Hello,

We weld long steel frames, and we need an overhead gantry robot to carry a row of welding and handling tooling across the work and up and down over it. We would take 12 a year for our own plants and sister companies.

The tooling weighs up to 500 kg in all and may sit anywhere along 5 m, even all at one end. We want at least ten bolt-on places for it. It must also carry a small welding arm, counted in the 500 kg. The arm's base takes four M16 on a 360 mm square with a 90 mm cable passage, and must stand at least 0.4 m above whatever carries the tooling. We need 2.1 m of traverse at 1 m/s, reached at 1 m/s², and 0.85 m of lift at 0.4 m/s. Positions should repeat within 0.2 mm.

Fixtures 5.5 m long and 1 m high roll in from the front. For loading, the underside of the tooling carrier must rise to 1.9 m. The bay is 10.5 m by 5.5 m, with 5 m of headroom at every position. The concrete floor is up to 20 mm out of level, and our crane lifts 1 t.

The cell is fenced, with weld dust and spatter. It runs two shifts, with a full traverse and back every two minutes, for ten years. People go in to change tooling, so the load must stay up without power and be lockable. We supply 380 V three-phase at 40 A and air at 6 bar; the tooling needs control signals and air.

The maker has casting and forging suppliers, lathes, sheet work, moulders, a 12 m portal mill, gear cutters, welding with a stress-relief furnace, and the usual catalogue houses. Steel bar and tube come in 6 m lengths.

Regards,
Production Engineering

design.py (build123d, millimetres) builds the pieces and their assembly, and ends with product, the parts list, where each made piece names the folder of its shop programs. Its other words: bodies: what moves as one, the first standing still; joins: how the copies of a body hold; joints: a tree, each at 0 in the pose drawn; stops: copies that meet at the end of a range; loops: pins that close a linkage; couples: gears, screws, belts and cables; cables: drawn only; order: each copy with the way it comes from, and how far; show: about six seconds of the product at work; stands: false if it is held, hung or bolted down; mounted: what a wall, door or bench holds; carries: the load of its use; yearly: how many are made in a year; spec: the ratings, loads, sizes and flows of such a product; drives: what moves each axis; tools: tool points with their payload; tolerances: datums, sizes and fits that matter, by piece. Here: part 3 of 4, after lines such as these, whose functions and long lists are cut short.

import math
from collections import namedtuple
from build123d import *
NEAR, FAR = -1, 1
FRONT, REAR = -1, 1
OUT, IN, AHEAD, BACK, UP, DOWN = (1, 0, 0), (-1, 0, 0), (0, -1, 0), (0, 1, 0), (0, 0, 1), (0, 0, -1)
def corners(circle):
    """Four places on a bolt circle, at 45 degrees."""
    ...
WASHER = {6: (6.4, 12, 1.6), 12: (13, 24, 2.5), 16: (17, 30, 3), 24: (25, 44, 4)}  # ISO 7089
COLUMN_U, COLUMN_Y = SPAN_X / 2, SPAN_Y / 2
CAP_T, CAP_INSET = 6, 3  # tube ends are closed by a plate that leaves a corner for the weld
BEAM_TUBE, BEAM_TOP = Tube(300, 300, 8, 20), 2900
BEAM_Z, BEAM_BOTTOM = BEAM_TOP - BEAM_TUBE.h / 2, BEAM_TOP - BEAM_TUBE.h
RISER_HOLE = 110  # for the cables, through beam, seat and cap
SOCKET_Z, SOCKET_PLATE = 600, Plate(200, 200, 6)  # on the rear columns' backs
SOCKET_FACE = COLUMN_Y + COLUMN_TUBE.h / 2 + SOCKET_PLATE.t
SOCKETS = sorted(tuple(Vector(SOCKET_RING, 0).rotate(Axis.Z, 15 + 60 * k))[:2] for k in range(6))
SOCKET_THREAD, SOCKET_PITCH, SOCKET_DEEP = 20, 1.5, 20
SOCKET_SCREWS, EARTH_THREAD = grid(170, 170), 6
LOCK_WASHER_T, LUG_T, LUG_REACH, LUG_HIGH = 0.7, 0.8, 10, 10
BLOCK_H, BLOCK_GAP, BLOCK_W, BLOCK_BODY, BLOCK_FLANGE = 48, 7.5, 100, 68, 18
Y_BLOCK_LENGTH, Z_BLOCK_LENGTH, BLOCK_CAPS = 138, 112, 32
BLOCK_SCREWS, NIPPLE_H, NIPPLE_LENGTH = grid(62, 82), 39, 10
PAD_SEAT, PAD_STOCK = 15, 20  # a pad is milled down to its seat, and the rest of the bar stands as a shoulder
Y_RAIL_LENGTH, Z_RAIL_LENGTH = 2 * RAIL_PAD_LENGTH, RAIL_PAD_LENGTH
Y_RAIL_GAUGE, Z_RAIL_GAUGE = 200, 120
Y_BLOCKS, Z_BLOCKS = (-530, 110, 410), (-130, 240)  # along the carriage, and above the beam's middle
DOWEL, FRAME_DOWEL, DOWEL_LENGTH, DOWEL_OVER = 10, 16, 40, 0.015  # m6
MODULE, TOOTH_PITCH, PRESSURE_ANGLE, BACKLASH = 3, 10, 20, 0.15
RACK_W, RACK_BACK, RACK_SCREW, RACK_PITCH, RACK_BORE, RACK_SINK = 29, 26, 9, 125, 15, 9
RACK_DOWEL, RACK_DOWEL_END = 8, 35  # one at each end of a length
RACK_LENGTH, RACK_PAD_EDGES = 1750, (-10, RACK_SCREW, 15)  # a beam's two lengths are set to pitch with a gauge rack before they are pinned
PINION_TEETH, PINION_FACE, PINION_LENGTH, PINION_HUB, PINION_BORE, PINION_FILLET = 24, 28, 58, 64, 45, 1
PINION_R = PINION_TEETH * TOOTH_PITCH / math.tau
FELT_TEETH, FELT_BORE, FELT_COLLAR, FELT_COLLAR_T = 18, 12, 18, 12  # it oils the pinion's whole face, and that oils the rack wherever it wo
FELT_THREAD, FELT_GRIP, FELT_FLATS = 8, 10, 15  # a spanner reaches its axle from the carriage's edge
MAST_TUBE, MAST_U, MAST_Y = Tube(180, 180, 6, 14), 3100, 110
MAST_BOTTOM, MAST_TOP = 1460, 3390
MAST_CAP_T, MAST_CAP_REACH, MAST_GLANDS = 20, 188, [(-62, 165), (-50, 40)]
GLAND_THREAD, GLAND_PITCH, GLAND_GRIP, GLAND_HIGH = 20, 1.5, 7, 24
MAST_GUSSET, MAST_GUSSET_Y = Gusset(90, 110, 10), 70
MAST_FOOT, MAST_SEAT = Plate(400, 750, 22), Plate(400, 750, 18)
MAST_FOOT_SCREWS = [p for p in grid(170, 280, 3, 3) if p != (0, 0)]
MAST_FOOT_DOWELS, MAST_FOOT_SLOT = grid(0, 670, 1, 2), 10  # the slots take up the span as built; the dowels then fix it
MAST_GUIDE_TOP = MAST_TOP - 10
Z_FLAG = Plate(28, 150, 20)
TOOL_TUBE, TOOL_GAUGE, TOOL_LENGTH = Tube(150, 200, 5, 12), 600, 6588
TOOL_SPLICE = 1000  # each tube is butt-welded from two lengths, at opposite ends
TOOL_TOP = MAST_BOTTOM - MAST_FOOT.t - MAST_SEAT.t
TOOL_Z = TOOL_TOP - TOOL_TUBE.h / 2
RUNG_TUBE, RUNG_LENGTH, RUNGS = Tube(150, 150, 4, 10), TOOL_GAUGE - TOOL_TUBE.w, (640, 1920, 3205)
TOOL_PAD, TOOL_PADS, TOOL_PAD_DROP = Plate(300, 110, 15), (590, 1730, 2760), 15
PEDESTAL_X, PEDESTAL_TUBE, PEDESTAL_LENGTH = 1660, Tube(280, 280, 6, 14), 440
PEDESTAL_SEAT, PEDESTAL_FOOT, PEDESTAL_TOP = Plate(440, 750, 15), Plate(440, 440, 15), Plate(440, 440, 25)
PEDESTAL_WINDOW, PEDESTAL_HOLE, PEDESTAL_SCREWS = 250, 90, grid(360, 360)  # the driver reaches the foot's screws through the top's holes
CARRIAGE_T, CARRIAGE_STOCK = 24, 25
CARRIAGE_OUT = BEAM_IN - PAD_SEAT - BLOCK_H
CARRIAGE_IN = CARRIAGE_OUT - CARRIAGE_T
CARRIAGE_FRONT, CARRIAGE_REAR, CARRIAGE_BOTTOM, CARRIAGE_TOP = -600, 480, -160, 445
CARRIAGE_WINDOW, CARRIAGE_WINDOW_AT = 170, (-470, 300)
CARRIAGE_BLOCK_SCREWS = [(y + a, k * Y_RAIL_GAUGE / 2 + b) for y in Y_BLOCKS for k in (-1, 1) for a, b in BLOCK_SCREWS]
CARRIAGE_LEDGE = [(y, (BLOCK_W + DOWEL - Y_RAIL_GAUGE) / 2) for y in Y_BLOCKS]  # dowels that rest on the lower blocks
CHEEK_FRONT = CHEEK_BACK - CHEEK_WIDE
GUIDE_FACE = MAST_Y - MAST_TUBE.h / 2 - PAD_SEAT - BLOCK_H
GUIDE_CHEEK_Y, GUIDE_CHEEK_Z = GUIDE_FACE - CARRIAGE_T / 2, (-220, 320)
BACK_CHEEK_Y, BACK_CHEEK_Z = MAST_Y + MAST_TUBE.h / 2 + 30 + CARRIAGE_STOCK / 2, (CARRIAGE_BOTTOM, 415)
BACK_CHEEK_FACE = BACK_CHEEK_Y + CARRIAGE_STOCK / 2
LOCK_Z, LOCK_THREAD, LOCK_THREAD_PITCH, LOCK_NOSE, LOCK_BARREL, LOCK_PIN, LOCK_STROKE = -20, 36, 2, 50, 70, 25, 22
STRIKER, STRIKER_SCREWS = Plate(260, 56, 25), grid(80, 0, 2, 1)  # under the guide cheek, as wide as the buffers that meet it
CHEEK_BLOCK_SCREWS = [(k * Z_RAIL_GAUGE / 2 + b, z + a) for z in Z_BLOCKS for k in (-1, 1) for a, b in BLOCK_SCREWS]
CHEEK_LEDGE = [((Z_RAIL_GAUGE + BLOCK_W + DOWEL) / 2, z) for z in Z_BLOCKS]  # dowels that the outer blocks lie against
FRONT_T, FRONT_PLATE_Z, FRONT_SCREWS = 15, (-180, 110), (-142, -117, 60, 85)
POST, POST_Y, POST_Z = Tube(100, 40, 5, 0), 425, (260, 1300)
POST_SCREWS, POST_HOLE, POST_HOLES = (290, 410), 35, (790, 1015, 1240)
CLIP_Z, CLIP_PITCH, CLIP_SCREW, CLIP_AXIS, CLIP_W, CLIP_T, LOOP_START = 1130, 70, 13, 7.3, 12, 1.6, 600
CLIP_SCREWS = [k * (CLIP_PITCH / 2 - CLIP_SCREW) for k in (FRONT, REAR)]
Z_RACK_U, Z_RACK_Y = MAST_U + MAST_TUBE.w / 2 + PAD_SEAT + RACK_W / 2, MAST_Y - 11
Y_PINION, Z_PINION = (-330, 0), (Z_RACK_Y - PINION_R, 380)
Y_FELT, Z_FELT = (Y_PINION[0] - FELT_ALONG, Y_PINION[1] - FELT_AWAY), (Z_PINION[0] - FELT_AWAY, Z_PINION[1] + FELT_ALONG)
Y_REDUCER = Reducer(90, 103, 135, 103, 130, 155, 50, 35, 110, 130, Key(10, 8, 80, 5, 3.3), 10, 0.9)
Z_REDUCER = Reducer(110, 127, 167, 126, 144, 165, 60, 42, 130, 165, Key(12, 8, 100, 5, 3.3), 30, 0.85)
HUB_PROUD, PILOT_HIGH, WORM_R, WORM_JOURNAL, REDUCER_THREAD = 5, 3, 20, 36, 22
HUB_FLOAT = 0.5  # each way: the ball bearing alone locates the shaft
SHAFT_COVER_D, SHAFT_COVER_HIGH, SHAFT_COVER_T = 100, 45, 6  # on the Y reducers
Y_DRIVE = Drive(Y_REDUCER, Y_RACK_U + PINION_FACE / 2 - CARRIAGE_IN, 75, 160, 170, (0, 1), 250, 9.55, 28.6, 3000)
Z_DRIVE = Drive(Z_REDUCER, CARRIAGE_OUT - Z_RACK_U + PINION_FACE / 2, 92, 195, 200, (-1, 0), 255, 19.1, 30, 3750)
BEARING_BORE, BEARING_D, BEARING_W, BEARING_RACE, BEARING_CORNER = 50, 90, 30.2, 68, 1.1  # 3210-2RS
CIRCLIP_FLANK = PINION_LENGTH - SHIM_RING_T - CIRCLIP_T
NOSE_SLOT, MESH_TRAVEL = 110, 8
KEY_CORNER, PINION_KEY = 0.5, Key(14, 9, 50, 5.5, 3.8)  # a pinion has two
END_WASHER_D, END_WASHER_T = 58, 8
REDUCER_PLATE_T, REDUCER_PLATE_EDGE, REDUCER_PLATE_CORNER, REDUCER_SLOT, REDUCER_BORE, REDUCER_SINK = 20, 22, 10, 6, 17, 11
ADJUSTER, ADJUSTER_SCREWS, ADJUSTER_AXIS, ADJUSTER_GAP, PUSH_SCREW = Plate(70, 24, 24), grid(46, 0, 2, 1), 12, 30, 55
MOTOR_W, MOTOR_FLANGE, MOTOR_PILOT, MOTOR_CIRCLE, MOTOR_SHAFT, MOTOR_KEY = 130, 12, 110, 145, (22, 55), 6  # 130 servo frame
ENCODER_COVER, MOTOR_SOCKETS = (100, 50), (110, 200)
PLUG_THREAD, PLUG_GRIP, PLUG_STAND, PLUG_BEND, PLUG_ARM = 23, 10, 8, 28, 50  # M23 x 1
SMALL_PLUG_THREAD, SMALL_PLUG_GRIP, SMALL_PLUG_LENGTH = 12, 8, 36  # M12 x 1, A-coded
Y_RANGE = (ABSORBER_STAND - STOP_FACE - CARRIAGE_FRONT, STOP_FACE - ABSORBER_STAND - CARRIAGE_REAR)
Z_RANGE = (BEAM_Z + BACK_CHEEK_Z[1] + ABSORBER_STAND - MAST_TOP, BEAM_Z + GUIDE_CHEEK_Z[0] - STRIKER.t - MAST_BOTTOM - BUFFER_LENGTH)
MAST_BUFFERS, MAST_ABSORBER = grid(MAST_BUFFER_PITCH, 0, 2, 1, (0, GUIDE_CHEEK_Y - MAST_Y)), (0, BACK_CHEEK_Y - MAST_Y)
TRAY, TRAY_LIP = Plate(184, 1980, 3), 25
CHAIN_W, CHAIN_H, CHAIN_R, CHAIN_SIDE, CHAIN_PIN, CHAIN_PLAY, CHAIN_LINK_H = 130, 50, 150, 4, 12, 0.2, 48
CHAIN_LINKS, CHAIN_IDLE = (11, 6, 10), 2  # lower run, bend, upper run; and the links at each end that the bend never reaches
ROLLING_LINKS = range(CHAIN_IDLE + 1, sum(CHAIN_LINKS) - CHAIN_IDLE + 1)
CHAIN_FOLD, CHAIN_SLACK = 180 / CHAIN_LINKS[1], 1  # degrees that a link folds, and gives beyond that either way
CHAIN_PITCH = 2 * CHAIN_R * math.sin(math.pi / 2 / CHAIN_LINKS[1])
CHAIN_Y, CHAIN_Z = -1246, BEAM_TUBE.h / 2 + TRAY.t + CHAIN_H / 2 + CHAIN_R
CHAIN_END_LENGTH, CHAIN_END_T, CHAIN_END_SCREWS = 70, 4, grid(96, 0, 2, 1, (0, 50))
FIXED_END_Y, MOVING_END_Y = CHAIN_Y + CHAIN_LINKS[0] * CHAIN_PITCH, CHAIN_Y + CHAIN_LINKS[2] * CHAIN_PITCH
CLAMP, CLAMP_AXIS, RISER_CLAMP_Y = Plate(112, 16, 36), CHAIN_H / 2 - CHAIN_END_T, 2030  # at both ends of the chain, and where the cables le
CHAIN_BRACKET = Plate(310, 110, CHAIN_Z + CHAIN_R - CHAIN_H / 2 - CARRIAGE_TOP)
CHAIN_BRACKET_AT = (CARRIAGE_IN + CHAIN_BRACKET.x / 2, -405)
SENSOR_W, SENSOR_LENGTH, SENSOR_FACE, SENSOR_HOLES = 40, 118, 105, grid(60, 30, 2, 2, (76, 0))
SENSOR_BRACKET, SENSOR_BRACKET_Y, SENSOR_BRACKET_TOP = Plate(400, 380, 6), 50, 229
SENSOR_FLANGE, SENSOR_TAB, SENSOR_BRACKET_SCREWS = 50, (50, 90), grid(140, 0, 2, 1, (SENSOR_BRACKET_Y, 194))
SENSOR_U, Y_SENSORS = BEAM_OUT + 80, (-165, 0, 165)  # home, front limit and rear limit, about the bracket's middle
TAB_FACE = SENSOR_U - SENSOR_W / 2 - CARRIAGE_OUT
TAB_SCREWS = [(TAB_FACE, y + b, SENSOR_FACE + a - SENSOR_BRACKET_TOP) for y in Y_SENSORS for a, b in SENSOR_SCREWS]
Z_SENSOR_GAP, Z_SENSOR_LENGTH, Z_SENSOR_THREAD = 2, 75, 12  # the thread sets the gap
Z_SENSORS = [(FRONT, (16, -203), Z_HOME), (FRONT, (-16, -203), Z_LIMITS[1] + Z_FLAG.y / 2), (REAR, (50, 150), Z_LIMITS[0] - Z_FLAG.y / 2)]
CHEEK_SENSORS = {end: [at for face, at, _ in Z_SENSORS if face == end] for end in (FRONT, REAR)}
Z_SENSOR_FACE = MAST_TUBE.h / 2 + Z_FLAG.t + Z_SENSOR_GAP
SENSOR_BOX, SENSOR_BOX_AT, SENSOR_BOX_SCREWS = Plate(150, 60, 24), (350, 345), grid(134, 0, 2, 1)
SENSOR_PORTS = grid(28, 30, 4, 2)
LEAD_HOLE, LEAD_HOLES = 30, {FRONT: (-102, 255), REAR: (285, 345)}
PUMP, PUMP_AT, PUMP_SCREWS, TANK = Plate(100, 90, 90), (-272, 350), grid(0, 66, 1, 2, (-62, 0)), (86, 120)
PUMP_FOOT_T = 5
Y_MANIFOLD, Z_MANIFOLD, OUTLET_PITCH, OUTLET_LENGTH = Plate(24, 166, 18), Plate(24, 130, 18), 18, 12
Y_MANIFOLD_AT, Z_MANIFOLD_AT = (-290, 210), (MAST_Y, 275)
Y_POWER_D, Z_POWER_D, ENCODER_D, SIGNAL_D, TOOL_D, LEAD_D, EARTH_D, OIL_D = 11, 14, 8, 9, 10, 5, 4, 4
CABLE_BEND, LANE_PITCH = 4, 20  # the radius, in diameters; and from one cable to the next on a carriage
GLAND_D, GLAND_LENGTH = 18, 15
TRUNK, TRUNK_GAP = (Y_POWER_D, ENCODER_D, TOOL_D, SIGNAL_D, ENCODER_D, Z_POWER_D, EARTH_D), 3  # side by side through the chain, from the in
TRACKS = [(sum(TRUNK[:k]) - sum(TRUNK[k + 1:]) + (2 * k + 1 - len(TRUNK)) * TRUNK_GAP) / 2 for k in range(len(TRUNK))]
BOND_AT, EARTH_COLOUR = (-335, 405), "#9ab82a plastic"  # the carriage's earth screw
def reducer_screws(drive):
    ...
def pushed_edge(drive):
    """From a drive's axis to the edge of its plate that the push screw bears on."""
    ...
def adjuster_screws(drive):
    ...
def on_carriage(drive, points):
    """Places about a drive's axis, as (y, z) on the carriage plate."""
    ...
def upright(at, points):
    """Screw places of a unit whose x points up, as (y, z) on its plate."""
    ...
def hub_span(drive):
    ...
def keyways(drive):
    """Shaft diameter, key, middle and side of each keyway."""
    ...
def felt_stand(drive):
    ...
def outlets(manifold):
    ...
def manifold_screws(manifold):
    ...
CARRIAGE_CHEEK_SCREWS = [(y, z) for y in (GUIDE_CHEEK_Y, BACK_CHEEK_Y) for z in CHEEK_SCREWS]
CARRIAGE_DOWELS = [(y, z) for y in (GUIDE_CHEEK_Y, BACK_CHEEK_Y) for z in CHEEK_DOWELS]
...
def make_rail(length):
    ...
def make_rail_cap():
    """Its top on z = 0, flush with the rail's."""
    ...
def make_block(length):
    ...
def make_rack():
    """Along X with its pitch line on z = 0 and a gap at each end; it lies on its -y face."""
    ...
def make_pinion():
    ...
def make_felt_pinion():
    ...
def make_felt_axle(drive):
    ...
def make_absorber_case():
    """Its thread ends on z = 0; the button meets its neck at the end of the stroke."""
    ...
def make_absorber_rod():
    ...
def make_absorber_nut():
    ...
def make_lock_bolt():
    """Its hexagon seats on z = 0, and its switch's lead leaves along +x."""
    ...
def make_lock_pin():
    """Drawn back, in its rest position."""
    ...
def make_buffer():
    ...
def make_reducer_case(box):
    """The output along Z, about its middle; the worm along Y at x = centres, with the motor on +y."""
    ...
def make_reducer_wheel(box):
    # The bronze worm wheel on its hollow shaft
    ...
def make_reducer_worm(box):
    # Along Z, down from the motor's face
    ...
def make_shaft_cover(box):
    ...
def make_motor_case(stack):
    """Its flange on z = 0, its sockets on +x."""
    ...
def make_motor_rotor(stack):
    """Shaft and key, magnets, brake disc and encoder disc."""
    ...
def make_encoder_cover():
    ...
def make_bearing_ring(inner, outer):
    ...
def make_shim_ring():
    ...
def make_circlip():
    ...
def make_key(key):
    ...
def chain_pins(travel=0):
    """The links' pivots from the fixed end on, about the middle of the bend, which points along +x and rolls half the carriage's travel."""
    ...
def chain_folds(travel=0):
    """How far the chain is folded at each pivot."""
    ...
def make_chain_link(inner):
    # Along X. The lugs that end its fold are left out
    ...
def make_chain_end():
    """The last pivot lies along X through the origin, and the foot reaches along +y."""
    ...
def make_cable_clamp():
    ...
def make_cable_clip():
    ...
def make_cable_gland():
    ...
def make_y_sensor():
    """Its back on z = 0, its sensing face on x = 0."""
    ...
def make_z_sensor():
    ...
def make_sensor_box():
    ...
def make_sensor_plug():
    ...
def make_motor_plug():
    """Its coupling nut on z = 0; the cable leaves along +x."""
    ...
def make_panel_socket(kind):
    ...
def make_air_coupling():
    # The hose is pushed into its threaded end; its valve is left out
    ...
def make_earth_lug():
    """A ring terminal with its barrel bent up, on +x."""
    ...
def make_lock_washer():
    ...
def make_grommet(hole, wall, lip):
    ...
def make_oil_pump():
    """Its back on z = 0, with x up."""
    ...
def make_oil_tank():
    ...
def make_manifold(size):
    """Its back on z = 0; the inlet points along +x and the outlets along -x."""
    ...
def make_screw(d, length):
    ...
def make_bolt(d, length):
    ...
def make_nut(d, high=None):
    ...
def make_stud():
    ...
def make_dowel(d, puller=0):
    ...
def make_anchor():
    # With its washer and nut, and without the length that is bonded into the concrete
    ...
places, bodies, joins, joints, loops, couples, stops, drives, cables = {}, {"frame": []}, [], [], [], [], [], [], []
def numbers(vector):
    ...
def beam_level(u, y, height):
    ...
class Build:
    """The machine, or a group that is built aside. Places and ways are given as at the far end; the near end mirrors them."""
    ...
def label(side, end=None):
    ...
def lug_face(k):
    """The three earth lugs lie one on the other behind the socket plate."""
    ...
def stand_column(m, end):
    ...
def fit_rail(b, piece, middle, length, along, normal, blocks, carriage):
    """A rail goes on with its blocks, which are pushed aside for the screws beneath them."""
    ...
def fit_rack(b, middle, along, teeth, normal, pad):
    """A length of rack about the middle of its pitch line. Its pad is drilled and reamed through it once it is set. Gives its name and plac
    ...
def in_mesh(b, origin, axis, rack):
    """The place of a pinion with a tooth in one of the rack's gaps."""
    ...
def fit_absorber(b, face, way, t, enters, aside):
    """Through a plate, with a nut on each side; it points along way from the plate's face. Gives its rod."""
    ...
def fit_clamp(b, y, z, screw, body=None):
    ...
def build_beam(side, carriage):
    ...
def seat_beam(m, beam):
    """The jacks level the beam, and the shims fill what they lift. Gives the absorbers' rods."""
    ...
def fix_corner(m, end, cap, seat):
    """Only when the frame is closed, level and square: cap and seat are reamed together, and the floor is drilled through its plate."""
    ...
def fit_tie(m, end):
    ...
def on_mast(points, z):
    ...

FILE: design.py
def build_mast(side, lift, carriage):
    b, half, middle = Build(f"{label(side)} mast", side, lift), MAST_TUBE.w / 2, MAST_GUIDE_TOP - Z_RAIL_LENGTH / 2
    foot = b.put("Mast foot", b.at((MAST_U, MAST_Y, MAST_BOTTOM - MAST_FOOT.t / 2), y=BACK, z=DOWN))
    tube = b.put(f"{label(side).title()} mast tube", b.at((MAST_U, MAST_Y, MAST_BOTTOM), y=BACK, z=UP), UP, weld=[foot])
    b.put("Mast cap", b.at((MAST_U, MAST_Y, MAST_TOP + MAST_CAP_T / 2), x=OUT, y=BACK), UP, weld=[tube])
    for piece, k in (("Flat rail pad", -1), ("Rail pad", 1)):
        for y in (-MAST_GUSSET_Y, MAST_GUSSET_Y):
            b.put("Mast gusset", b.at((MAST_U + k * half, MAST_Y + y, MAST_BOTTOM), x=(k, 0, 0), y=UP), (k, 0, 0), 150, weld=[tube, foot])
        b.put(piece, b.at((MAST_U + k * Z_RAIL_GAUGE / 2, MAST_Y - half, middle), y=IN, z=AHEAD), AHEAD, weld=[tube])
    rack_pad = b.put("Rack pad", b.at((MAST_U + half, Z_RACK_Y + RACK_BACK - RACK_SCREW, MAST_GUIDE_TOP - RACK_LENGTH / 2), y=BACK, z=OUT), OUT, weld=[tube])
    for face, (x, z), lifted in Z_SENSORS:
        b.put("Mast flag", b.at(beam_level(MAST_U + x, MAST_Y + face * (half + Z_FLAG.t / 2), z - lifted), x=OUT, y=UP), (0, face, 0), weld=[tube])
    rack = fit_rack(b, (Z_RACK_U, Z_RACK_Y, MAST_GUIDE_TOP - RACK_LENGTH / 2), UP, AHEAD, OUT, rack_pad)
    for k in (-1, 1):
        fit_rail(b, "Z rail", (MAST_U + k * Z_RAIL_GAUGE / 2, MAST_Y - half - PAD_SEAT, middle), Z_RAIL_LENGTH, UP, AHEAD, [BEAM_Z + z - middle for z in Z_BLOCKS], carriage)
    rod = fit_absorber(b, on_mast([MAST_ABSORBER], MAST_TOP)[0], DOWN, MAST_CAP_T, UP, BACK)
    buffers = b.each("Buffer", on_mast(MAST_BUFFERS, MAST_BOTTOM), UP, 30)
    b.each("Cable gland", on_mast(MAST_GLANDS, MAST_TOP + MAST_CAP_T), UP)
    b.each("Tool outlet" if side == NEAR else "Air coupling", [(MAST_U, MAST_Y, MAST_BOTTOM - MAST_FOOT.t)], DOWN)
    return b, foot, rack, (rod, buffers[0])


def turning(name, on, place, follows, ratio, between, axis=OUT, **more):
    joints.append({"name": name, "type": "hinge", "on": on, "moves": name, "at": numbers(place.position), "axis": list(axis)})
    couples.append({"follows": name, "drive": follows, "ratio": ratio, "between": between, **more})


def build_drive(c, axis, drive, origin, along, across, sockets, rack):
    """Motor, worm box, shaft and pinion on their plate; axis is Y1, Z1, Y2 or Z2."""
    b, box, size = Build(f"{axis} drive", c.side, c.body), drive.reducer, axis[0]
    pinion_body, rotor_body, back = f"{axis} pinion", f"{axis} rotor", tuple(-Vector(along))
    still, spin = b.at(origin, x=across, z=along), in_mesh(b, origin, along, rack)
    middle = Vector(origin) + Vector(along) * sum(hub_span(drive)) / 2
    flange = middle + Vector(across) * box.centres + Vector(UP) * box.motor
    motor = b.at(flange, x=sockets, z=UP)

    core = Build(f"{axis} shaft", c.side, pinion_body)
    shaft = core.put(f"{size} shaft", spin)
    inner, outer = core.step([core.copy("Bearing inner ring", spin * Pos(0, 0, PINION_LENGTH)), core.copy("Bearing outer ring", spin * Pos(0, 0, PINION_LENGTH), c.body)], back)
    joins.append([inner, shaft, "press"])
    for d, key, z, k in keyways(drive):
        core.put(f"Key {key.w}x{key.length}", spin * Plane((k * (d / 2 - key.seat), 0, z), x_dir=UP, z_dir=(k, 0, 0)).location, tuple(b.flip(Plane(spin).x_dir * k)), 20, press=[shaft])
    housing = b.put(f"{size} housing", still)
    b.take(core, back)
    joins.append([outer, housing, "press"])
    b.put("Shim ring", still * Pos(0, 0, PINION_LENGTH), back)
    b.put("Circlip", still * Pos(0, 0, CIRCLIP_FLANK), back, snap=[housing])
    b.put(f"{size} reducer plate", still * Pos(0, 0, drive.face), back, 150)
    case, wheel, worm = b.step([b.copy(f"{size} reducer case", b.at(middle, x=across, y=UP)), b.copy(f"{size} reducer wheel", spin * Pos(0, 0, sum(hub_span(drive)) / 2), pinion_body),
                                b.copy(f"{size} reducer worm", motor, rotor_body)], along, 200)
    b.each("Screw M10x80" if drive is Y_DRIVE else "Screw M10x100", [b.flip((still * Pos(x, y, drive.face + REDUCER_SINK)).position) for x, y in corners(box.circle)], back, 150)
    pinion = b.put("Pinion", spin, back, body=pinion_body, press=[shaft])
    for way, z in ((back, 0), (along, hub_span(drive)[1] + HUB_FLOAT)):
        seat = Vector(origin) + Vector(along) * z
        b.each("End washer", [seat], way, body=pinion_body)
        b.each("Sunk screw M10x25", [seat + Vector(way) * END_WASHER_T], way, body=pinion_body)
    if drive is Y_DRIVE:
        cover = still * Pos(0, 0, hub_span(drive)[1] - HUB_PROUD)
        b.put("Shaft cover", cover, along)
        b.each("Screw M10x25", [b.flip((cover * Pos(x, y, SHAFT_COVER_T)).position) for x, y in corners(box.circle)], along)
    stator, rotor, _ = b.step([b.copy(f"{size} motor", motor), b.copy(f"{size} motor rotor", motor, rotor_body), b.copy(f"{size} encoder cover", motor * Pos(0, 0, drive.stack))], UP)
    b.each("Screw M8x25", [flange + Vector(x, y, MOTOR_FLANGE) for x, y in corners(MOTOR_CIRCLE)], UP, drive.stack + 100)
    plugs = [flange + Vector(sockets) * (MOTOR_W / 2 + PLUG_STAND) + Vector(UP) * z for z in MOTOR_SOCKETS]
    for piece, p in zip(("Power plug", "Encoder plug"), plugs):
        b.put(piece, b.at(p, x=back, z=sockets), sockets, 40)

    turning(pinion_body, c.body, spin, axis, math.degrees(1 / PINION_R), [pinion, rack[0]])
    turning(rotor_body, c.body, motor, pinion_body, box.ratio, [worm, wheel], UP, unit=True)
    force = box.ratio * box.efficiency * 1000 / PINION_R
    drives.append({"joint": axis, "by": [stator, rotor], "rated": round(drive.torque * force), "peak": round(drive.peak * force), "speed": round(drive.rpm / 60 / box.ratio * PINION_TEETH * TOOTH_PITCH), "brake": True})
    return b, (pinion, Plane(spin)), [p + Vector(sockets) * PLUG_BEND + Vector(back) * PLUG_ARM for p in plugs]


def fit_drive(c, group, drive, face, way):
    """The drive goes in out of mesh, and its push screw brings it up to the rack."""
    (y, z), (from_y, from_z) = on_carriage(drive, [(0, 0), tuple(-v for v in drive.mesh)])
    away, centre, normal = Vector(0, from_y - y, from_z - z), Vector(beam_level(face, y, z)), Vector(way)
    c.take(group, path=[away * MESH_TRAVEL, normal * 400])
    screws = [Vector(beam_level(face, *p)) + normal * REDUCER_PLATE_T for p in on_carriage(drive, reducer_screws(drive))]
    c.each("Washer M12", screws, way, 250)
    c.each("Screw M12x45", [p + normal * WASHER[12][2] for p in screws], way, 250)
    block = centre + away * (pushed_edge(drive) + ADJUSTER_GAP)
    c.put("Mesh adjuster", c.at(block, y=tuple(away), z=way), way, 250)
    c.each("Screw M8x40", [Vector(beam_level(face, *p)) + normal * ADJUSTER.t for p in on_carriage(drive, adjuster_screws(drive))], way, 250)
    c.each("Nut M10", [block + away * ADJUSTER.y / 2 + normal * ADJUSTER_AXIS], tuple(away))
    c.each("Bolt M10x55", [block + away * (PUSH_SCREW - ADJUSTER_GAP) + normal * ADJUSTER_AXIS], tuple(away))


def fit_felt(b, axis, drive, at, face, way, pinion, way_out):
    """With a tooth in one of the pinion's gaps. The felt wears, so it comes out by itself: unscrewed, out of mesh, and along the rack."""
    name, origin, (driver, plane) = f"{axis} oiler", Vector(beam_level(face, *at)), pinion
    x, y, _ = plane.to_local_coords(b.flip(origin))
    toward, pitch = math.degrees(math.atan2(y, x)), 360 / PINION_TEETH
    tooth = toward + 180 + math.remainder(toward - pitch / 2, pitch) * PINION_TEETH / FELT_TEETH
    spin = Plane(b.flip(origin + Vector(way) * felt_stand(drive)), x_dir=plane.x_dir.rotate(Axis((0, 0, 0), plane.z_dir), tooth), z_dir=b.flip(way)).location
    path = [Vector(way) * (FELT_GRIP + 0.5), Vector(way_out) * 400, Vector(IN) * 600]
    _, felt = b.step([b.copy(f"{axis[0]} oiler axle", b.at(origin, z=way)), b.copy("Felt pinion", spin, name)], path=[numbers(b.flip(v)) for v in path])
    turning(name, b.body, spin, f"{axis} pinion", -PINION_TEETH / FELT_TEETH, [felt, driver])


def outside(points, high=0):
    return [beam_level(CARRIAGE_OUT + high, y, z) for y, z in points]


def build_carriage(side):
    c = Build(f"{label(side)} carriage", side, f"{label(side)} carriage")
    plate = c.put("Carriage plate", c.at(beam_level(CARRIAGE_IN + CARRIAGE_T / 2, 0, 0), x=BACK, y=UP))
    c.each("Dowel 10x40", outside(CARRIAGE_LEDGE, -CARRIAGE_T), OUT, press=[plate])
    cheeks = [c.put(piece, c.at(beam_level(MAST_U, y, 0), x=OUT, y=UP), IN) for piece, y in (("Guide cheek", GUIDE_CHEEK_Y), ("Back cheek", BACK_CHEEK_Y))]
    c.each("Screw M12x45", outside(CARRIAGE_CHEEK_SCREWS), OUT)
    for name, pair in zip(cheeks, (CARRIAGE_DOWELS[:2], CARRIAGE_DOWELS[2:])):  # set square and screwed tight, a cheek is reamed with the plate
        c.each("Dowel 10x40", outside(pair, -CARRIAGE_T - DOWEL_LENGTH / 2), OUT, press=[plate, name])
    c.each("Dowel 10x40", [beam_level(MAST_U + x, GUIDE_FACE - CARRIAGE_T, z) for x, z in CHEEK_LEDGE], BACK, press=cheeks[:1])
    striker = c.put("Striker bar", c.at(beam_level(MAST_U, GUIDE_CHEEK_Y, GUIDE_CHEEK_Z[0] - STRIKER.t / 2), x=OUT, y=BACK), DOWN)
    c.each("Screw M10x40", [beam_level(MAST_U + x, GUIDE_CHEEK_Y, GUIDE_CHEEK_Z[0] - STRIKER.t) for x, _ in STRIKER_SCREWS], DOWN)
    c.each("Lock washer", outside([BOND_AT]), OUT)
    c.put("Earth lug", c.at(outside([BOND_AT], LOCK_WASHER_T)[0], x=DOWN, z=OUT), OUT)
    c.each("Screw M6x12", outside([BOND_AT], LOCK_WASHER_T + LUG_T), OUT)
    c.put("Chain post", c.at(beam_level(CARRIAGE_IN, POST_Y, POST_Z[0]), x=UP, z=IN), IN)
    c.each("Screw M10x25", [beam_level(CARRIAGE_IN - POST.wall, POST_Y, z) for z in POST_SCREWS], IN)
    for y in CLIP_SCREWS:
        c.put("Cable clip", c.at(beam_level(CARRIAGE_IN - POST.wall, POST_Y + y, CLIP_Z), x=(0, y, 0), z=IN), IN)
    c.each("Screw M5x8", [beam_level(CARRIAGE_IN - POST.wall - CLIP_T, POST_Y + y, CLIP_Z) for y in CLIP_SCREWS], IN)
    c.put("Chain bracket", c.at(beam_level(*CHAIN_BRACKET_AT, CARRIAGE_TOP + CHAIN_BRACKET.t / 2), x=OUT, y=BACK), UP)
    c.each("Screw M8x25", [beam_level(CARRIAGE_IN + CARRIAGE_T / 2, y, CARRIAGE_TOP + CHAIN_BRACKET.t) for y in CARRIAGE_EDGE_SCREWS], UP)
    fit_manifold(c, "Y", Y_MANIFOLD, CARRIAGE_OUT, Y_MANIFOLD_AT, OUT)
    c.put("Sensor box", c.at(outside([SENSOR_BOX_AT])[0], x=UP, z=OUT), OUT)
    c.each("Screw M6x40", outside(upright(SENSOR_BOX_AT, SENSOR_BOX_SCREWS), SENSOR_BOX.t), OUT)
    c.each("Sensor plug", outside(upright(SENSOR_BOX_AT, SENSOR_PORTS), SENSOR_BOX.t), OUT)
    c.each("Lead grommet", outside(LEAD_HOLES.values()), OUT)
    return c, plate, (cheeks[1], striker)


def fit_lubricator(c):
    c.step([c.copy("Oil pump", c.at(outside([PUMP_AT])[0], x=UP, z=OUT)), c.copy("Oil tank", c.at(beam_level(CARRIAGE_OUT + PUMP.t / 2, PUMP_AT[0], PUMP_AT[1] + PUMP.x / 2), z=UP))], OUT, 500)
    c.each("Screw M6x16", outside(upright(PUMP_AT, PUMP_SCREWS), PUMP_FOOT_T), OUT, 500)


def fit_manifold(c, axis, size, u, at, way):
    c.put(f"{axis} oil manifold", c.at(beam_level(u, *at), x=UP, z=way), way)
    c.each("Screw M6x30", [beam_level(u + way[0] * size.t, *p) for p in upright(at, manifold_screws(size))], way)


def hang_carriage(m, axis, rods):
    """Its dowels rest on the lower blocks while the screws go in. Gives what the lift's stops meet."""
    c, plate, anvils = build_carriage(m.side)
    m.take(c, path=[Vector(UP) * 3, Vector(IN) * 600])
    m.each("Screw M10x40", [beam_level(CARRIAGE_IN, y, z) for y, z in CARRIAGE_BLOCK_SCREWS], IN)
    joints.append({"name": axis, "type": "slide", "on": "frame", "moves": m.body, "at": numbers(m.flip(beam_level(CARRIAGE_OUT, (Y_BLOCKS[0] + Y_BLOCKS[-1]) / 2, 0))), "axis": list(BACK), "range": list(Y_RANGE)})
    stops.extend({"joint": axis, "at": at, "between": [plate, rod]} for at, rod in zip(Y_RANGE, rods))
    return anvils

def hang_mast(m, axis, anvils):
    """It goes in between the cheeks until its outer blocks meet their dowels, and the lock bolt holds it there. Gives its foot and its rack."""
    lift, lock, front = f"{label(m.side)} lift", f"{label(m.side)} lock", MAST_U + CHEEK_FRONT
    mast, foot, rack, end_stops = build_mast(m.side, lift, m.body)
    m.take(mast, IN, 600)
    m.each("Screw M10x40", [beam_level(MAST_U + x, GUIDE_FACE - CARRIAGE_T, z) for x, z in CHEEK_BLOCK_SCREWS], AHEAD)
    seat = m.at(beam_level(MAST_U, BACK_CHEEK_FACE, LOCK_Z), x=UP, z=BACK)
    bolt, pin = m.step([m.copy("Lock bolt", seat), m.copy("Lock pin", seat, lock)], BACK)
    for piece in ("Front plate", "Manifold bar"):
        m.put(piece, m.at(beam_level(front - FRONT_T / 2, 0, 0), x=BACK, y=UP), IN)
    m.each("Screw M12x35", [beam_level(front - FRONT_T, y, z) for y, z in FRONT_PLATE_SCREWS + MANIFOLD_BAR_SCREWS], IN)
    fit_manifold(m, "Z", Z_MANIFOLD, front - FRONT_T, Z_MANIFOLD_AT, IN)
    for face, cheek_face in ((FRONT, GUIDE_FACE - CARRIAGE_T), (REAR, BACK_CHEEK_FACE)):
        m.each("Z sensor", [beam_level(MAST_U + x, MAST_Y + face * Z_SENSOR_FACE, z) for x, z in CHEEK_SENSORS[face]], (0, face, 0))
        m.each("Sensor nut", [beam_level(MAST_U + x, cheek_face, z) for x, z in CHEEK_SENSORS[face]], (0, face, 0))

    joints.append({"name": axis, "type": "slide", "on": m.body, "moves": lift, "at": numbers(m.flip(beam_level(MAST_U, GUIDE_FACE, sum(Z_BLOCKS) / 2))), "axis": list(UP), "range": list(Z_RANGE)})
    stops.extend({"joint": axis, "at": at, "between": [stop, anvil]} for at, stop, anvil in zip(Z_RANGE, end_stops, anvils))
    joints.append({"name": lock, "type": "slide", "on": m.body, "moves": lock, "at": numbers(seat.position), "axis": list(AHEAD), "range": [0, LOCK_STROKE], "holds_by": [pin, bolt]})
    stops.extend({"joint": lock, "at": at, "between": [pin, bolt]} for at in (0, LOCK_STROKE))
    return foot, rack


def fit_drives(m, y_axis, z_axis, y_rack, z_rack):
    """Gives the places where the cables meet their plugs."""
    y_drive, y_pinion, y_plugs = build_drive(m, y_axis, Y_DRIVE, beam_level(CARRIAGE_IN + Y_DRIVE.face, *Y_PINION), IN, BACK, AHEAD, y_rack)
    z_drive, z_pinion, z_plugs = build_drive(m, z_axis, Z_DRIVE, beam_level(CARRIAGE_OUT - Z_DRIVE.face, *Z_PINION), OUT, AHEAD, BACK, z_rack)
    fit_drive(m, y_drive, Y_DRIVE, CARRIAGE_IN, IN)
    fit_drive(m, z_drive, Z_DRIVE, CARRIAGE_OUT, OUT)
    fit_felt(m, y_axis, Y_DRIVE, Y_FELT, CARRIAGE_OUT, OUT, y_pinion, AHEAD)
    fit_felt(m, z_axis, Z_DRIVE, Z_FELT, CARRIAGE_IN, IN, z_pinion, UP)
    return y_plugs, z_plugs


def fit_y_sensors(m):
    m.put("Sensor bracket", m.at(beam_level(CARRIAGE_OUT, SENSOR_BRACKET_Y, SENSOR_BRACKET_TOP), x=OUT, z=UP), OUT, 500)
    m.each("Screw M8x25", outside(SENSOR_BRACKET_SCREWS, SENSOR_BRACKET.t), OUT, 500)
    for y in Y_SENSORS:
        m.put("Y sensor", m.at(beam_level(CARRIAGE_OUT + TAB_FACE, SENSOR_BRACKET_Y + y, SENSOR_FACE), x=UP, z=OUT), OUT)
    m.each("Screw M5x45", [beam_level(CARRIAGE_OUT + x + SENSOR_W, SENSOR_BRACKET_Y + y * m.side, SENSOR_BRACKET_TOP + z) for x, y, z in TAB_SCREWS], OUT)


def link_body(k, carriage):
    return f"link {k}" if k in ROLLING_LINKS else "frame" if k <= CHAIN_IDLE else carriage


def fit_chain(m):
    """Each link hinges on the next toward the carriage, and the pin at the fixed end closes the loop. Gives each link's body and place."""
    bend, pins, folds = m.at(beam_level(COLUMN_U, CHAIN_Y, CHAIN_Z), x=AHEAD, y=UP), chain_pins(), chain_folds()
    links = [(link_body(k, m.body), bend * Location((pins[k - 1] + pins[k]) / 2, sum(folds[:k]))) for k in range(1, len(pins))]
    names = [m.copy("Chain inner link" if k % 2 else "Chain outer link", place, body) for k, (body, place) in enumerate(links)]
    ends = (FIXED_END_Y, CHAIN_Z - CHAIN_R, "frame"), (MOVING_END_Y, CHAIN_Z + CHAIN_R, m.body)
    names += [m.copy("Chain end", m.at(beam_level(COLUMN_U, y, z), y=BACK, z=UP), body) for y, z, body in ends]
    m.step(names, path=[[0, 0, TRAY_LIP + 5], numbers(m.flip((400, 0, 0)))])
    for y, z, body in ends:  # a clamp's screws hold the chain's end too
        fit_clamp(m, y + CHAIN_END_SCREWS[0][1], BEAM_Z + z - CLAMP_AXIS, "Screw M6x50", body)

    if m.side == NEAR:
        for k in reversed(ROLLING_LINKS):
            body, on = link_body(k, m.body), link_body(k + 1, m.body)
            joints.append({"name": body, "type": "hinge", "on": on, "moves": body, "at": numbers((bend * Pos(pins[k])).position), "axis": list(OUT),
                           "range": [round(-CHAIN_SLACK - folds[k]), round(CHAIN_FOLD + CHAIN_SLACK - folds[k])], "limp": True})
        loops.append({"between": [body, "frame"], "at": numbers((bend * Pos(pins[CHAIN_IDLE])).position), "axis": list(OUT)})
    return links


def build_tooling_beam(lift):
    b, tubes, end = Build("tooling beam", FAR, lift), {}, TOOL_LENGTH / 2
    rungs = [b.copy("Rung", b.at((k * x, MAST_Y, TOOL_TOP - TOOL_TUBE.h + RUNG_TUBE.h / 2), x=BACK, z=UP)) for x in RUNGS for k in (-1, 1)]

    def tube(k, x):
        return tubes[k][-k * x > end - TOOL_SPLICE]

    for k in (FRONT, REAR):
        y, way = MAST_Y + k * TOOL_GAUGE / 2, (-k, 0, 0)
        long = b.put("Long tooling tube", b.at((k * end, y, TOOL_Z), x=way, z=UP), (0, k, 0))
        if k == FRONT:
            b.step(rungs, BACK)
        tubes[k] = long, b.put("Short tooling tube", b.at((k * (TOOL_SPLICE - end), y, TOOL_Z), x=way, z=UP), (0, k, 0), weld=[long])
        joins.extend([rung, tube(k, place.position.X), "weld"] for rung, place in zip(rungs, places["Rung"]))
        for side in (NEAR, FAR):
            b.put("Tooling cap", b.at((side * (end + CAP_T / 2), y, TOOL_Z), y=UP, z=OUT), (side, 0, 0), weld=[tube(k, side * end)])
            for x in TOOL_PADS:
                b.put("Tool pad", b.at((side * x, y + k * TOOL_TUBE.w / 2, TOOL_Z - TOOL_PAD_DROP), x=OUT, z=(0, k, 0)), (0, k, 0), weld=[tube(k, side * x)])
    seats = []
    for b.side in (NEAR, FAR):
        seats.append(b.put("Mast seat", b.at((MAST_U, MAST_Y, TOOL_TOP + MAST_SEAT.t / 2), y=BACK, z=UP), UP, weld=[tube(k, b.side * MAST_U) for k in tubes]))
    b.put("Pedestal seat", Pos(PEDESTAL_X, MAST_Y, TOOL_TOP + PEDESTAL_SEAT.t / 2), UP, weld=[tube(k, PEDESTAL_X) for k in tubes])

    p, floor = Build("pedestal", FAR, lift), TOOL_TOP + PEDESTAL_SEAT.t + PEDESTAL_FOOT.t
    foot = p.put("Pedestal foot", Pos(PEDESTAL_X, MAST_Y, floor - PEDESTAL_FOOT.t / 2))
    stem = p.put("Pedestal tube", Pos(PEDESTAL_X, MAST_Y, floor), UP, weld=[foot])
    for way in (OUT, BACK, IN, AHEAD):
        p.put("Pedestal gusset", p.at(Vector(PEDESTAL_X, MAST_Y, floor) + Vector(way) * PEDESTAL_TUBE.w / 2, x=way, y=UP), way, weld=[foot, stem])
    p.put("Pedestal top", Pos(PEDESTAL_X, MAST_Y, floor + PEDESTAL_LENGTH + PEDESTAL_TOP.t / 2), UP, weld=[stem])
    b.take(p, UP)
    b.from_sides("Sunk screw M12x30", [(PEDESTAL_X + x, MAST_Y + y, floor) for x, y in PEDESTAL_SCREWS], UP, 50, MAST_Y)
    return b, seats


def hang_tooling_beam(m, lift, feet):
    """Both feet are screwed tight, and then reamed with their seats. Beam and masts make a portal, which takes most of the lift's overturning moment
    off the Y blocks; it gives enough that 0.4 of heat growth or rail error adds under 1 kN along the beam."""
    beam, seats = build_tooling_beam(lift)
    m.take(beam, DOWN, 600)
    for m.side, seat, foot in zip((NEAR, FAR), seats, feet):
        m.from_sides("Washer M16", on_mast(MAST_FOOT_SCREWS, MAST_BOTTOM), UP, 150, MAST_Y, lift)
        m.from_sides("Screw M16x45", on_mast(MAST_FOOT_SCREWS, MAST_BOTTOM + WASHER[16][2]), UP, 150, MAST_Y, lift)
        m.each("Pull dowel 16x40", on_mast(MAST_FOOT_DOWELS, TOOL_TOP), UP, body=lift, press=[seat, foot] if m.side == NEAR else [seat])
    loops.append({"between": ["far lift", lift], "at": numbers(on_mast(MAST_FOOT_DOWELS, MAST_BOTTOM - MAST_FOOT.t / 2)[0]), "axis": list(UP)})


def run(m, d, body, corner_points):
    """A stretch of cable through corner points, which it rounds; a fourth number is a corner's own radius."""
    points = [(m.flip(p[:3]), (*p, CABLE_BEND * d)[3]) for p in map(tuple, corner_points)]
    ways = [(b[0] - a[0]).normalized() for a, b in zip(points, points[1:])]
    through = [(points[0][0], ways[0])]
    for (corner, radius), into, onward in zip(points[1:], ways, ways[1:]):
        reach = radius * math.tan(math.radians(into.get_angle(onward)) / 2)
        for point, way in ((corner - into * reach, into), (corner + onward * reach, onward)):
            if (point - through[-1][0]).length > 1:
                through.append((point, way))
    return [(body, point, way) for point, way in (*through, (points[-1][0], ways[-1]))]


def lay(d, finish, *runs):
    cables.append({"d": d, "finish": finish, "through": [[body, numbers(point), numbers(way)] for stretch in runs for body, point, way in stretch]})


def tool_loop(m):
    """The far leg of the hanging loop: up through the mast's cap, over, and down inside the mast to its foot."""
    radius = math.dist(*MAST_GLANDS) / 2
    (below, inside), (rise, fall) = on_mast(MAST_GLANDS, MAST_TOP), on_mast(MAST_GLANDS, MAST_TOP + MAST_CAP_T + GLAND_HIGH + radius)
    outlet = Vector(MAST_U, MAST_Y, MAST_BOTTOM - MAST_FOOT.t + SOCKET_DEEP)
    return run(m, TOOL_D, f"{label(m.side)} lift", [below, (*rise, radius), (*fall, radius), Vector(inside) - (0, 0, 200), outlet + (0, 0, 200), outlet])


def lay_trunk(m, links, y_plugs, z_plugs):
    """From the sockets up the rear column, along the tray and through the chain to the motors, the tooling, the sensor box and the earth screw."""
    (y_power, y_encoder), (z_power, z_encoder) = y_plugs, z_plugs
    low, high, pins = BEAM_Z + CHAIN_Z - CHAIN_R, BEAM_Z + CHAIN_Z + CHAIN_R, SOCKET_FACE - SOCKET_DEEP
    gland = Vector(beam_level(CARRIAGE_OUT + SENSOR_BOX.t / 2, SENSOR_BOX_AT[0], SENSOR_BOX_AT[1] + SENSOR_BOX.x / 2 + GLAND_LENGTH))
    riser, lane, over = COLUMN_Y + 8, z_power.X - 57, high + 25
    bond = Vector(beam_level(CARRIAGE_OUT + LOCK_WASHER_T + LUG_HIGH, BOND_AT[0], BOND_AT[1] - LUG_REACH))
    web, mouth, clip, turn = CARRIAGE_IN - POST.wall - CLIP_AXIS, CARRIAGE_IN - POST.h - 18, BEAM_Z + CLIP_Z, CLIP_PITCH / 2
    starts = [*[((COLUMN_U + x, pins, SOCKET_Z + z), riser) for x, z in SOCKETS], ((COLUMN_U + LUG_REACH, lug_face(2) - LUG_HIGH, SOCKET_Z), riser - 16)]
    ways = [  # where each leaves its track, and its way from there
        (y_power.Y, [(y_power.X + 62, y_power.Y, high), y_power + (62, 0, 0), y_power]),
        (y_encoder.Y + 15, [(y_encoder.X + 36, y_encoder.Y + 15, high), y_encoder + (36, 0, 0), y_encoder]),
        (-290, [(lane - 3 * LANE_PITCH, -180, over), (lane - 3 * LANE_PITCH, 260, over), (mouth, 325, over), (mouth, POST_Y - turn, over), (web, POST_Y - turn, over + 120),
                (web, POST_Y - turn, clip + 2 * turn, turn), (web, POST_Y + turn, clip + 2 * turn, turn), (web, POST_Y + turn, clip - 100),
                (mouth, POST_Y + turn, clip - 300), (mouth, POST_Y + turn, BEAM_Z + LOOP_START)]),
        (-275, [(lane - 2 * LANE_PITCH, -165, over), (gland.X, gland.Y, over), gland]),
        (-260, [(lane - LANE_PITCH, -150, over), (lane - LANE_PITCH, z_encoder.Y, over), (lane - LANE_PITCH, z_encoder.Y, z_encoder.Z), z_encoder]),
        (-245, [(lane, -135, over), (lane, z_power.Y, over), (lane, z_power.Y, z_power.Z), z_power]),
        (bond.Y, [(COLUMN_U + TRACKS[-1], bond.Y, bond.Z), bond]),
    ]
    for d, x, (start, y), (leaves, way) in zip(TRUNK, TRACKS, starts, ways):
        u, top, floor = COLUMN_U + x, BEAM_TOP + CLAMP_AXIS, BEAM_TOP + TRAY.t + d / 2 + 1
        lay(d, EARTH_COLOUR if d == EARTH_D else "black rubber",
            run(m, d, "frame", [start, (start[0], y, start[2]), (u, y, top), (u, TRAY.y, top), (u, TRAY.y - 150, floor), (u, FIXED_END_Y + 300, floor), (u, FIXED_END_Y + 150, low), (u, FIXED_END_Y, low)]),
            [(body, place.position + m.flip((x, 0, 0)), Plane(place).x_dir) for body, place in links],
            run(m, d, m.body, [(u, MOVING_END_Y, high), (u, leaves, high), *way]), tool_loop(m) if d == TOOL_D else [])
    for k, (x, z) in enumerate((SOCKETS[0], SOCKETS[-1])):
        pin, lug = (COLUMN_U + x, pins, SOCKET_Z + z - 8), (COLUMN_U, lug_face(k) - LUG_HIGH, SOCKET_Z - LUG_REACH * (-1) ** k)
        lay(EARTH_D, EARTH_COLOUR, run(m, EARTH_D, "frame", [pin, (pin[0], pins - 30, pin[2]), (lug[0], pins - 30, lug[2]), lug]))


def lay_leads(m):
    """From the sensor box to the six sensors, the lock bolt's switch and the lubricator."""
    def lead(port, *way):
        plug = Vector(beam_level(CARRIAGE_OUT + SENSOR_BOX.t + SMALL_PLUG_LENGTH, *upright(SENSOR_BOX_AT, SENSOR_PORTS)[port]))
        lay(LEAD_D, "black rubber", run(m, LEAD_D, m.body, [plug, (way[0][0], plug.Y, plug.Z), *[beam_level(*p) for p in way]]))

    clear, deck, gland = CARRIAGE_OUT + 85, SENSOR_BRACKET_TOP + LEAD_D, SENSOR_FACE + SENSOR_LENGTH + GLAND_LENGTH
    for k, y in enumerate(Y_SENSORS):
        u, y = SENSOR_U, SENSOR_BRACKET_Y + y
        lead(2 * k + 1, (clear + 15 * (k + 1), SENSOR_BOX_AT[0], deck), (u - 110, y, deck), (u - 50, y, gland + 25), (u, y, gland + 25), (u, y, gland))
    tail = Z_SENSOR_FACE + Z_SENSOR_LENGTH
    for k, (x, high) in enumerate(CHEEK_SENSORS[FRONT]):
        u, (y, z) = clear + 7 * k, (LEAD_HOLES[FRONT][0], LEAD_HOLES[FRONT][1] + 7 * k - 4)
        lead(2 * k, (u, SENSOR_BOX_AT[0] - 15, deck + 7), (u, y, deck + 7), (MAST_U + 200, y, z), (MAST_U + x, y, z), (MAST_U + x, y, high), (MAST_U + x, MAST_Y - tail, high))
    (x, high), (y, z), switch = CHEEK_SENSORS[REAR][0], LEAD_HOLES[REAR], BACK_CHEEK_FACE + LOCK_BARREL / 2
    lead(4, (clear, y, z - 4), (MAST_U + x, y, z - 4), (MAST_U + x, MAST_Y + tail + 25, high), (MAST_U + x, MAST_Y + tail, high))
    lead(6, (clear, y, z + 4), (MAST_U, y, z + 4), (MAST_U, switch, LOCK_Z + 100), (MAST_U, switch, LOCK_Z + LOCK_THREAD / 2 + GLAND_LENGTH))
    side, over = PUMP_AT[0] + PUMP.y / 2, CARRIAGE_TOP + 50
    lead(7, (clear, SENSOR_BOX_AT[0] + 15, over), (clear - 8, side + 100, over), (clear - 8, side + 100, PUMP_AT[1]), (clear - 8, side, PUMP_AT[1]))


def lay_oil(m):
    """From the pump to both manifolds, and from each to its blocks and a felt pinion's axle."""
    def line(*way):
        lay(OIL_D, "clear", run(m, OIL_D, m.body, [beam_level(*p) for p in way]))

    stub, nipple = Y_MANIFOLD.x / 2 + OUTLET_LENGTH, Y_BLOCK_LENGTH / 2 + NIPPLE_LENGTH
    u, (y, z) = CARRIAGE_OUT + Y_MANIFOLD.t / 2, Y_MANIFOLD_AT
    front, middle, rear, rail, between = Y_BLOCKS[0] + nipple, Y_BLOCKS[1] - nipple, Y_BLOCKS[2] - nipple, Y_RAIL_GAUGE / 2, 25
    line((u, y, PUMP_AT[1] - PUMP.x / 2), (u, y, z + stub))
    ways = [(rail, [(front, rail)]), (rail - 20, [(front + 20, rail - 20), (front + 20, -rail), (front, -rail)]), (rail - 40, [(Y_FELT[0], rail - 40), (Y_FELT[0], Y_FELT[1] + FELT_COLLAR / 2)]),
            (-rail, [(middle, -rail)]), *[(k * between, [(rear - 30, k * between), (rear - 30, k * rail), (rear, k * rail)]) for k in (-1, 1)], (rail, [(middle, rail)])]
    for outlet, (turn, way) in zip(outlets(Y_MANIFOLD), ways):
        line((u, y + outlet, z - stub), (u, y + outlet, turn), *[(u, *p) for p in way])

    pump, inside, over, nipple = CARRIAGE_OUT + PUMP.t / 2, CARRIAGE_IN - 8, GUIDE_CHEEK_Z[1] + 8, Z_BLOCK_LENGTH / 2 + NIPPLE_LENGTH
    u, (y, z), window = MAST_U + CHEEK_FRONT - FRONT_T - Z_MANIFOLD.t / 2, Z_MANIFOLD_AT, CARRIAGE_WINDOW_AT[0] + 50
    line((pump, PUMP_AT[0] - PUMP.y / 2, over), (pump, window, over), (inside, window, over), (inside, GUIDE_CHEEK_Y, over), (u, GUIDE_CHEEK_Y, over), (u, y, over), (u, y, z + stub))
    face, lower, upper = GUIDE_FACE + BLOCK_H - NIPPLE_H, Z_BLOCKS[0] + nipple, Z_BLOCKS[1] - nipple
    inner, outer = MAST_U - Z_RAIL_GAUGE / 2, MAST_U + Z_RAIL_GAUGE / 2
    ends = [(inner, face, upper), (outer, face, upper), (inside, Z_FELT[0] - FELT_COLLAR / 2, Z_FELT[1]), (outer, face, lower), (inner, face, lower)]
    for k, (outlet, end) in enumerate(zip(outlets(Z_MANIFOLD), ends)):
        turn = upper - 20 - 8 * k
        rise = [(end[0], face, end[2])] if end[1] != face else []
        line((u, y + outlet, z - stub), (u, y + outlet, turn), (u, face, turn), (end[0], face, turn), *rise, end)


def build_machine():
    m, heads, racks, rods, feet = Build("gantry"), {}, {}, {}, []
    for m.side in (NEAR, FAR):
        caps = {end: stand_column(m, end) for end in (FRONT, REAR)}
        beam, seats, racks[m.side] = build_beam(m.side, f"{label(m.side)} carriage")
        rods[m.side] = seat_beam(m, beam)
        heads.update({(m.side, end): (caps[end], seats[end]) for end in caps})
    for end in (FRONT, REAR):
        fit_tie(m, end)
    for (m.side, end), plates in heads.items():
        fix_corner(m, end, *plates)
    for m.side, y_axis, z_axis in ((NEAR, "Y1", "Z1"), (FAR, "Y2", "Z2")):
        m.body = f"{label(m.side)} carriage"
        foot, z_rack = hang_mast(m, z_axis, hang_carriage(m, y_axis, rods[m.side]))
        feet.append(foot)
        plugs = fit_drives(m, y_axis, z_axis, racks[m.side], z_rack)
        fit_lubricator(m)
        fit_y_sensors(m)
        lay_trunk(m, fit_chain(m), *plugs)
        lay_leads(m)
        lay_oil(m)
    hang_tooling_beam(m, "near lift", feet)
    return m.steps


def traverse(start, end, acceleration=1200):
    count, drawn, free = abs(end - start), chain_folds(), (sum(CHAIN_LINKS[:2]) + 1, ROLLING_LINKS[-1])
    steps = []
    for k in range(count):
        travel, from_rest = (start + math.copysign(k + 1, end - start)) * CHAIN_PITCH, min(k, count - 1 - k)
        links = {f"link {n}": round(fold - drawn[n], 2) for n, fold in enumerate(chain_folds(travel)) if n in ROLLING_LINKS and n not in free}
        seconds = math.sqrt(2 * CHAIN_PITCH / acceleration) * (math.sqrt(from_rest + 1) - math.sqrt(from_rest))
        steps.append({"move": {"Y1": round(travel, 2), **links}, "seconds": round(seconds, 3), "steady": True})
    return steps


order = build_machine()


def copies(piece, part):
    return [place * part for place in places[piece]]


if __name__ == "__main__":
    assembly = Compound(children=[
        *copies("Floor plate", make_floor_plate()),  # Floor plate
        *copies("Foot plate", make_foot_plate()),  # Foot plate
        *copies("Foot box", make_foot_box()),  # Foot box
        *copies("Foot cap", make_foot_cap()),  # Foot cap
        *copies("Foot brace", make_foot_brace()),  # Foot brace
        *copies("Foot gusset", make_foot_gusset()),  # Foot gusset
        *copies("Front column", make_front_column()),  # Front column
        *copies("Rear column", make_rear_column()),  # Rear column
        *copies("Socket plate", make_socket_plate()),  # Socket plate
        *copies("Column cap", make_column_cap()),  # Column cap
        *copies("Head shim", make_head_shim()),  # Head shim
        *copies("Wide gusset", make_wide_gusset()),  # Wide gusset
        *copies("Slim gusset", make_slim_gusset()),  # Slim gusset
        *copies("Near beam", make_near_beam()),  # Near beam
        *copies("Far beam", make_far_beam()),  # Far beam
        *copies("Beam cap", make_beam_cap()),  # Beam cap
        *copies("Beam seat", make_beam_seat()),  # Beam seat
        *copies("Stop plate", make_stop_plate()),  # Stop plate
        *copies("Rail pad", make_rail_pad()),  # Rail pad
        *copies("Flat rail pad", make_flat_rail_pad()),  # Flat rail pad
        *copies("Rack pad", make_rack_pad()),  # Rack pad
        *copies("Chain tray", make_chain_tray()),  # Chain tray
        *copies("Limit flag", make_limit_flag()),  # Limit flag
        *copies("Tie half", make_tie_half()),  # Tie half
        *copies("Knee brace", make_knee_brace()),  # Knee brace
        *copies("Joint flange", make_joint_flange()),  # Joint flange
        *copies("Joint pad", make_joint_pad()),  # Joint pad
        *copies("Tie shim", make_tie_shim()),  # Tie shim
        *copies("Carriage plate", make_carriage_plate()),  # Carriage plate
        *copies("Guide cheek", make_guide_cheek()),  # Guide cheek
        *copies("Back cheek", make_back_cheek()),  # Back cheek
        *copies("Striker bar", make_striker_bar()),  # Striker bar
        *copies("Front plate", make_front_plate()),  # Front plate
        *copies("Manifold bar", make_manifold_bar()),  # Manifold bar
        *copies("Chain post", make_chain_post()),  # Chain post
        *copies("Chain bracket", make_chain_bracket()),  # Chain bracket
        *copies("Sensor bracket", make_sensor_bracket()),  # Sensor bracket
        *copies("Y shaft", make_y_shaft()),  # Y shaft
        *copies("Z shaft", make_z_shaft()),  # Z shaft
        *copies("Y housing", make_y_housing()),  # Y housing
        *copies("Z housing", make_z_housing()),  # Z housing
        *copies("Y reducer plate", make_y_reducer_plate()),  # Y reducer plate
        *copies("Z reducer plate", make_z_reducer_plate()),  # Z reducer plate
        *copies("Mesh adjuster", make_mesh_adjuster()),  # Mesh adjuster
        *copies("End washer", make_end_washer()),  # End washer
        *copies("Near mast tube", make_near_mast_tube()),  # Near mast tube
        *copies("Far mast tube", make_far_mast_tube()),  # Far mast tube
        *copies("Mast cap", make_mast_cap()),  # Mast cap
        *copies("Mast foot", make_mast_foot()),  # Mast foot
        *copies("Mast gusset", make_mast_gusset()),  # Mast gusset
        *copies("Mast flag", make_mast_flag()),  # Mast flag
        *copies("Long tooling tube", make_long_tooling_tube()),  # Long tooling tube
        *copies("Short tooling tube", make_short_tooling_tube()),  # Short tooling tube
        *copies("Tooling cap", make_tooling_cap()),  # Tooling cap
        *copies("Rung", make_rung()),  # Rung
        *copies("Mast seat", make_mast_seat()),  # Mast seat
        *copies("Tool pad", make_tool_pad()),  # Tool pad
        *copies("Pedestal seat", make_pedestal_seat()),  # Pedestal seat
        *copies("Pedestal foot", make_pedestal_foot()),  # Pedestal foot
        *copies("Pedestal tube", make_pedestal_tube()),  # Pedestal tube
        *copies("Pedestal top", make_pedestal_top()),  # Pedestal top
        *copies("Pedestal gusset", make_pedestal_gusset()),  # Pedestal gusset
        *copies("Y rail", make_rail(Y_RAIL_LENGTH)),  # Y rail
        *copies("Y block", make_block(Y_BLOCK_LENGTH)),  # Y block
        *copies("Y reducer case", make_reducer_case(Y_REDUCER)),  # Y reducer case
        *copies("Y reducer wheel", make_reducer_wheel(Y_REDUCER)),  # Y reducer wheel
        *copies("Y reducer worm", make_reducer_worm(Y_REDUCER)),  # Y reducer worm
        *copies("Shaft cover", make_shaft_cover(Y_REDUCER)),  # Shaft cover
        *copies("Y motor", make_motor_case(Y_DRIVE.stack)),  # Y motor
        *copies("Y motor rotor", make_motor_rotor(Y_DRIVE.stack)),  # Y motor rotor
        *copies("Y encoder cover", make_encoder_cover()),  # Y encoder cover
        *copies("Y sensor", make_y_sensor()),  # Y sensor
        *copies("Z rail", make_rail(Z_RAIL_LENGTH)),  # Z rail
        *copies("Z block", make_block(Z_BLOCK_LENGTH)),  # Z block
        *copies("Z reducer case", make_reducer_case(Z_REDUCER)),  # Z reducer case
        *copies("Z reducer wheel", make_reducer_wheel(Z_REDUCER)),  # Z reducer wheel
        *copies("Z reducer worm", make_reducer_worm(Z_REDUCER)),  # Z reducer worm
        *copies("Z motor", make_motor_case(Z_DRIVE.stack)),  # Z motor
        *copies("Z motor rotor", make_motor_rotor(Z_DRIVE.stack)),  # Z motor rotor
        *copies("Z encoder cover", make_encoder_cover()),  # Z encoder cover
        *copies("Z sensor", make_z_sensor()),  # Z sensor
        *copies("Rail cap", make_rail_cap()),  # Rail cap
        *copies("Rack", make_rack()),  # Rack
        *copies("Pinion", make_pinion()),  # Pinion
        *copies("Felt pinion", make_felt_pinion()),  # Felt pinion
        *copies("Y oiler axle", make_felt_axle(Y_DRIVE)),  # Y oiler axle
        *copies("Z oiler axle", make_felt_axle(Z_DRIVE)),  # Z oiler axle
        *copies("Absorber", make_absorber_case()),  # Absorber
        *copies("Absorber rod", make_absorber_rod()),  # Absorber rod
        *copies("Absorber nut", make_absorber_nut()),  # Absorber nut
        *copies("Lock bolt", make_lock_bolt()),  # Lock bolt
        *copies("Lock pin", make_lock_pin()),  # Lock pin
        *copies("Buffer", make_buffer()),  # Buffer
        *copies("Bearing inner ring", make_bearing_ring(BEARING_BORE, BEARING_RACE)),  # Bearing inner ring
        *copies("Bearing outer ring", make_bearing_ring(BEARING_RACE + 0.1, BEARING_D)),  # Bearing outer ring
        *copies("Shim ring", make_shim_ring()),  # Shim ring
        *copies("Circlip", make_circlip()),  # Circlip
        *copies("Key 14x50", make_key(PINION_KEY)),  # Key 14x50
        *copies("Key 10x80", make_key(Y_REDUCER.key)),  # Key 10x80
        *copies("Key 12x100", make_key(Z_REDUCER.key)),  # Key 12x100
        *copies("Chain outer link", make_chain_link(inner=False)),  # Chain outer link
        *copies("Chain inner link", make_chain_link(inner=True)),  # Chain inner link
        *copies("Chain end", make_chain_end()),  # Chain end
        *copies("Cable clamp", make_cable_clamp()),  # Cable clamp
        *copies("Cable clip", make_cable_clip()),  # Cable clip
        *copies("Cable gland", make_cable_gland()),  # Cable gland
        *copies("Sensor box", make_sensor_box()),  # Sensor box
        *copies("Sensor plug", make_sensor_plug()),  # Sensor plug
        *copies("Sensor nut", make_nut(12, 6)),  # Sensor nut
        *copies("Power plug", make_motor_plug()),  # Power plug
        *copies("Encoder plug", make_motor_plug()),  # Encoder plug
        *copies("Y power socket", make_panel_socket("Y power")),  # Y power socket
        *copies("Y encoder socket", make_panel_socket("Y encoder")),  # Y encoder socket
        *copies("Z power socket", make_panel_socket("Z power")),  # Z power socket
        *copies("Z encoder socket", make_panel_socket("Z encoder")),  # Z encoder socket
        *copies("Sensor socket", make_panel_socket("Sensor")),  # Sensor socket
        *copies("Tool socket", make_panel_socket("Tool")),  # Tool socket
        *copies("Tool outlet", make_panel_socket("Tool")),  # Tool outlet
        *copies("Air coupling", make_air_coupling()),  # Air coupling
        *copies("Earth stud", make_screw(EARTH_THREAD, 16)),  # Earth stud
        *copies("Earth lug", make_earth_lug()),  # Earth lug
        *copies("Lock washer", make_lock_washer()),  # Lock washer
        *copies("Beam grommet", make_grommet(RISER_HOLE, BEAM_TUBE.wall, 4)),  # Beam grommet
        *copies("Lead grommet", make_grommet(LEAD_HOLE, CARRIAGE_T, 3)),  # Lead grommet
        *copies("Oil pump", make_oil_pump()),  # Oil pump
        *copies("Oil tank", make_oil_tank()),  # Oil tank
        *copies("Y oil manifold", make_manifold(Y_MANIFOLD)),  # Y oil manifold
        *copies("Z oil manifold", make_manifold(Z_MANIFOLD)),  # Z oil manifold
        *copies("Anchor", make_anchor()),  # Anchor
        *copies("Stud M24", make_stud()),  # Stud M24
        *copies("Bolt M10x55", make_bolt(10, PUSH_SCREW)),  # Bolt M10x55
        *copies("Bolt M20x65", make_bolt(20, 65)),  # Bolt M20x65
        *copies("Bolt M24x150", make_bolt(24, 150)),  # Bolt M24x150
        *copies("Pull dowel 8x40", make_dowel(RACK_DOWEL, 5)),  # Pull dowel 8x40
        *copies("Dowel 10x40", make_dowel(DOWEL)),  # Dowel 10x40

        *copies("Pull dowel 16x40", make_dowel(FRAME_DOWEL, 8)),  # Pull dowel 16x40
        *copies("Nut M6", make_nut(6)),  # Nut M6
        *copies("Nut M10", make_nut(10)),  # Nut M10
        *copies("Nut M16", make_nut(16)),  # Nut M16
        *copies("Nut M20", make_nut(20)),  # Nut M20
        *copies("Nut M24", make_nut(24)),  # Nut M24
        *copies("Screw M5x8", make_screw(5, 8)),  # Screw M5x8
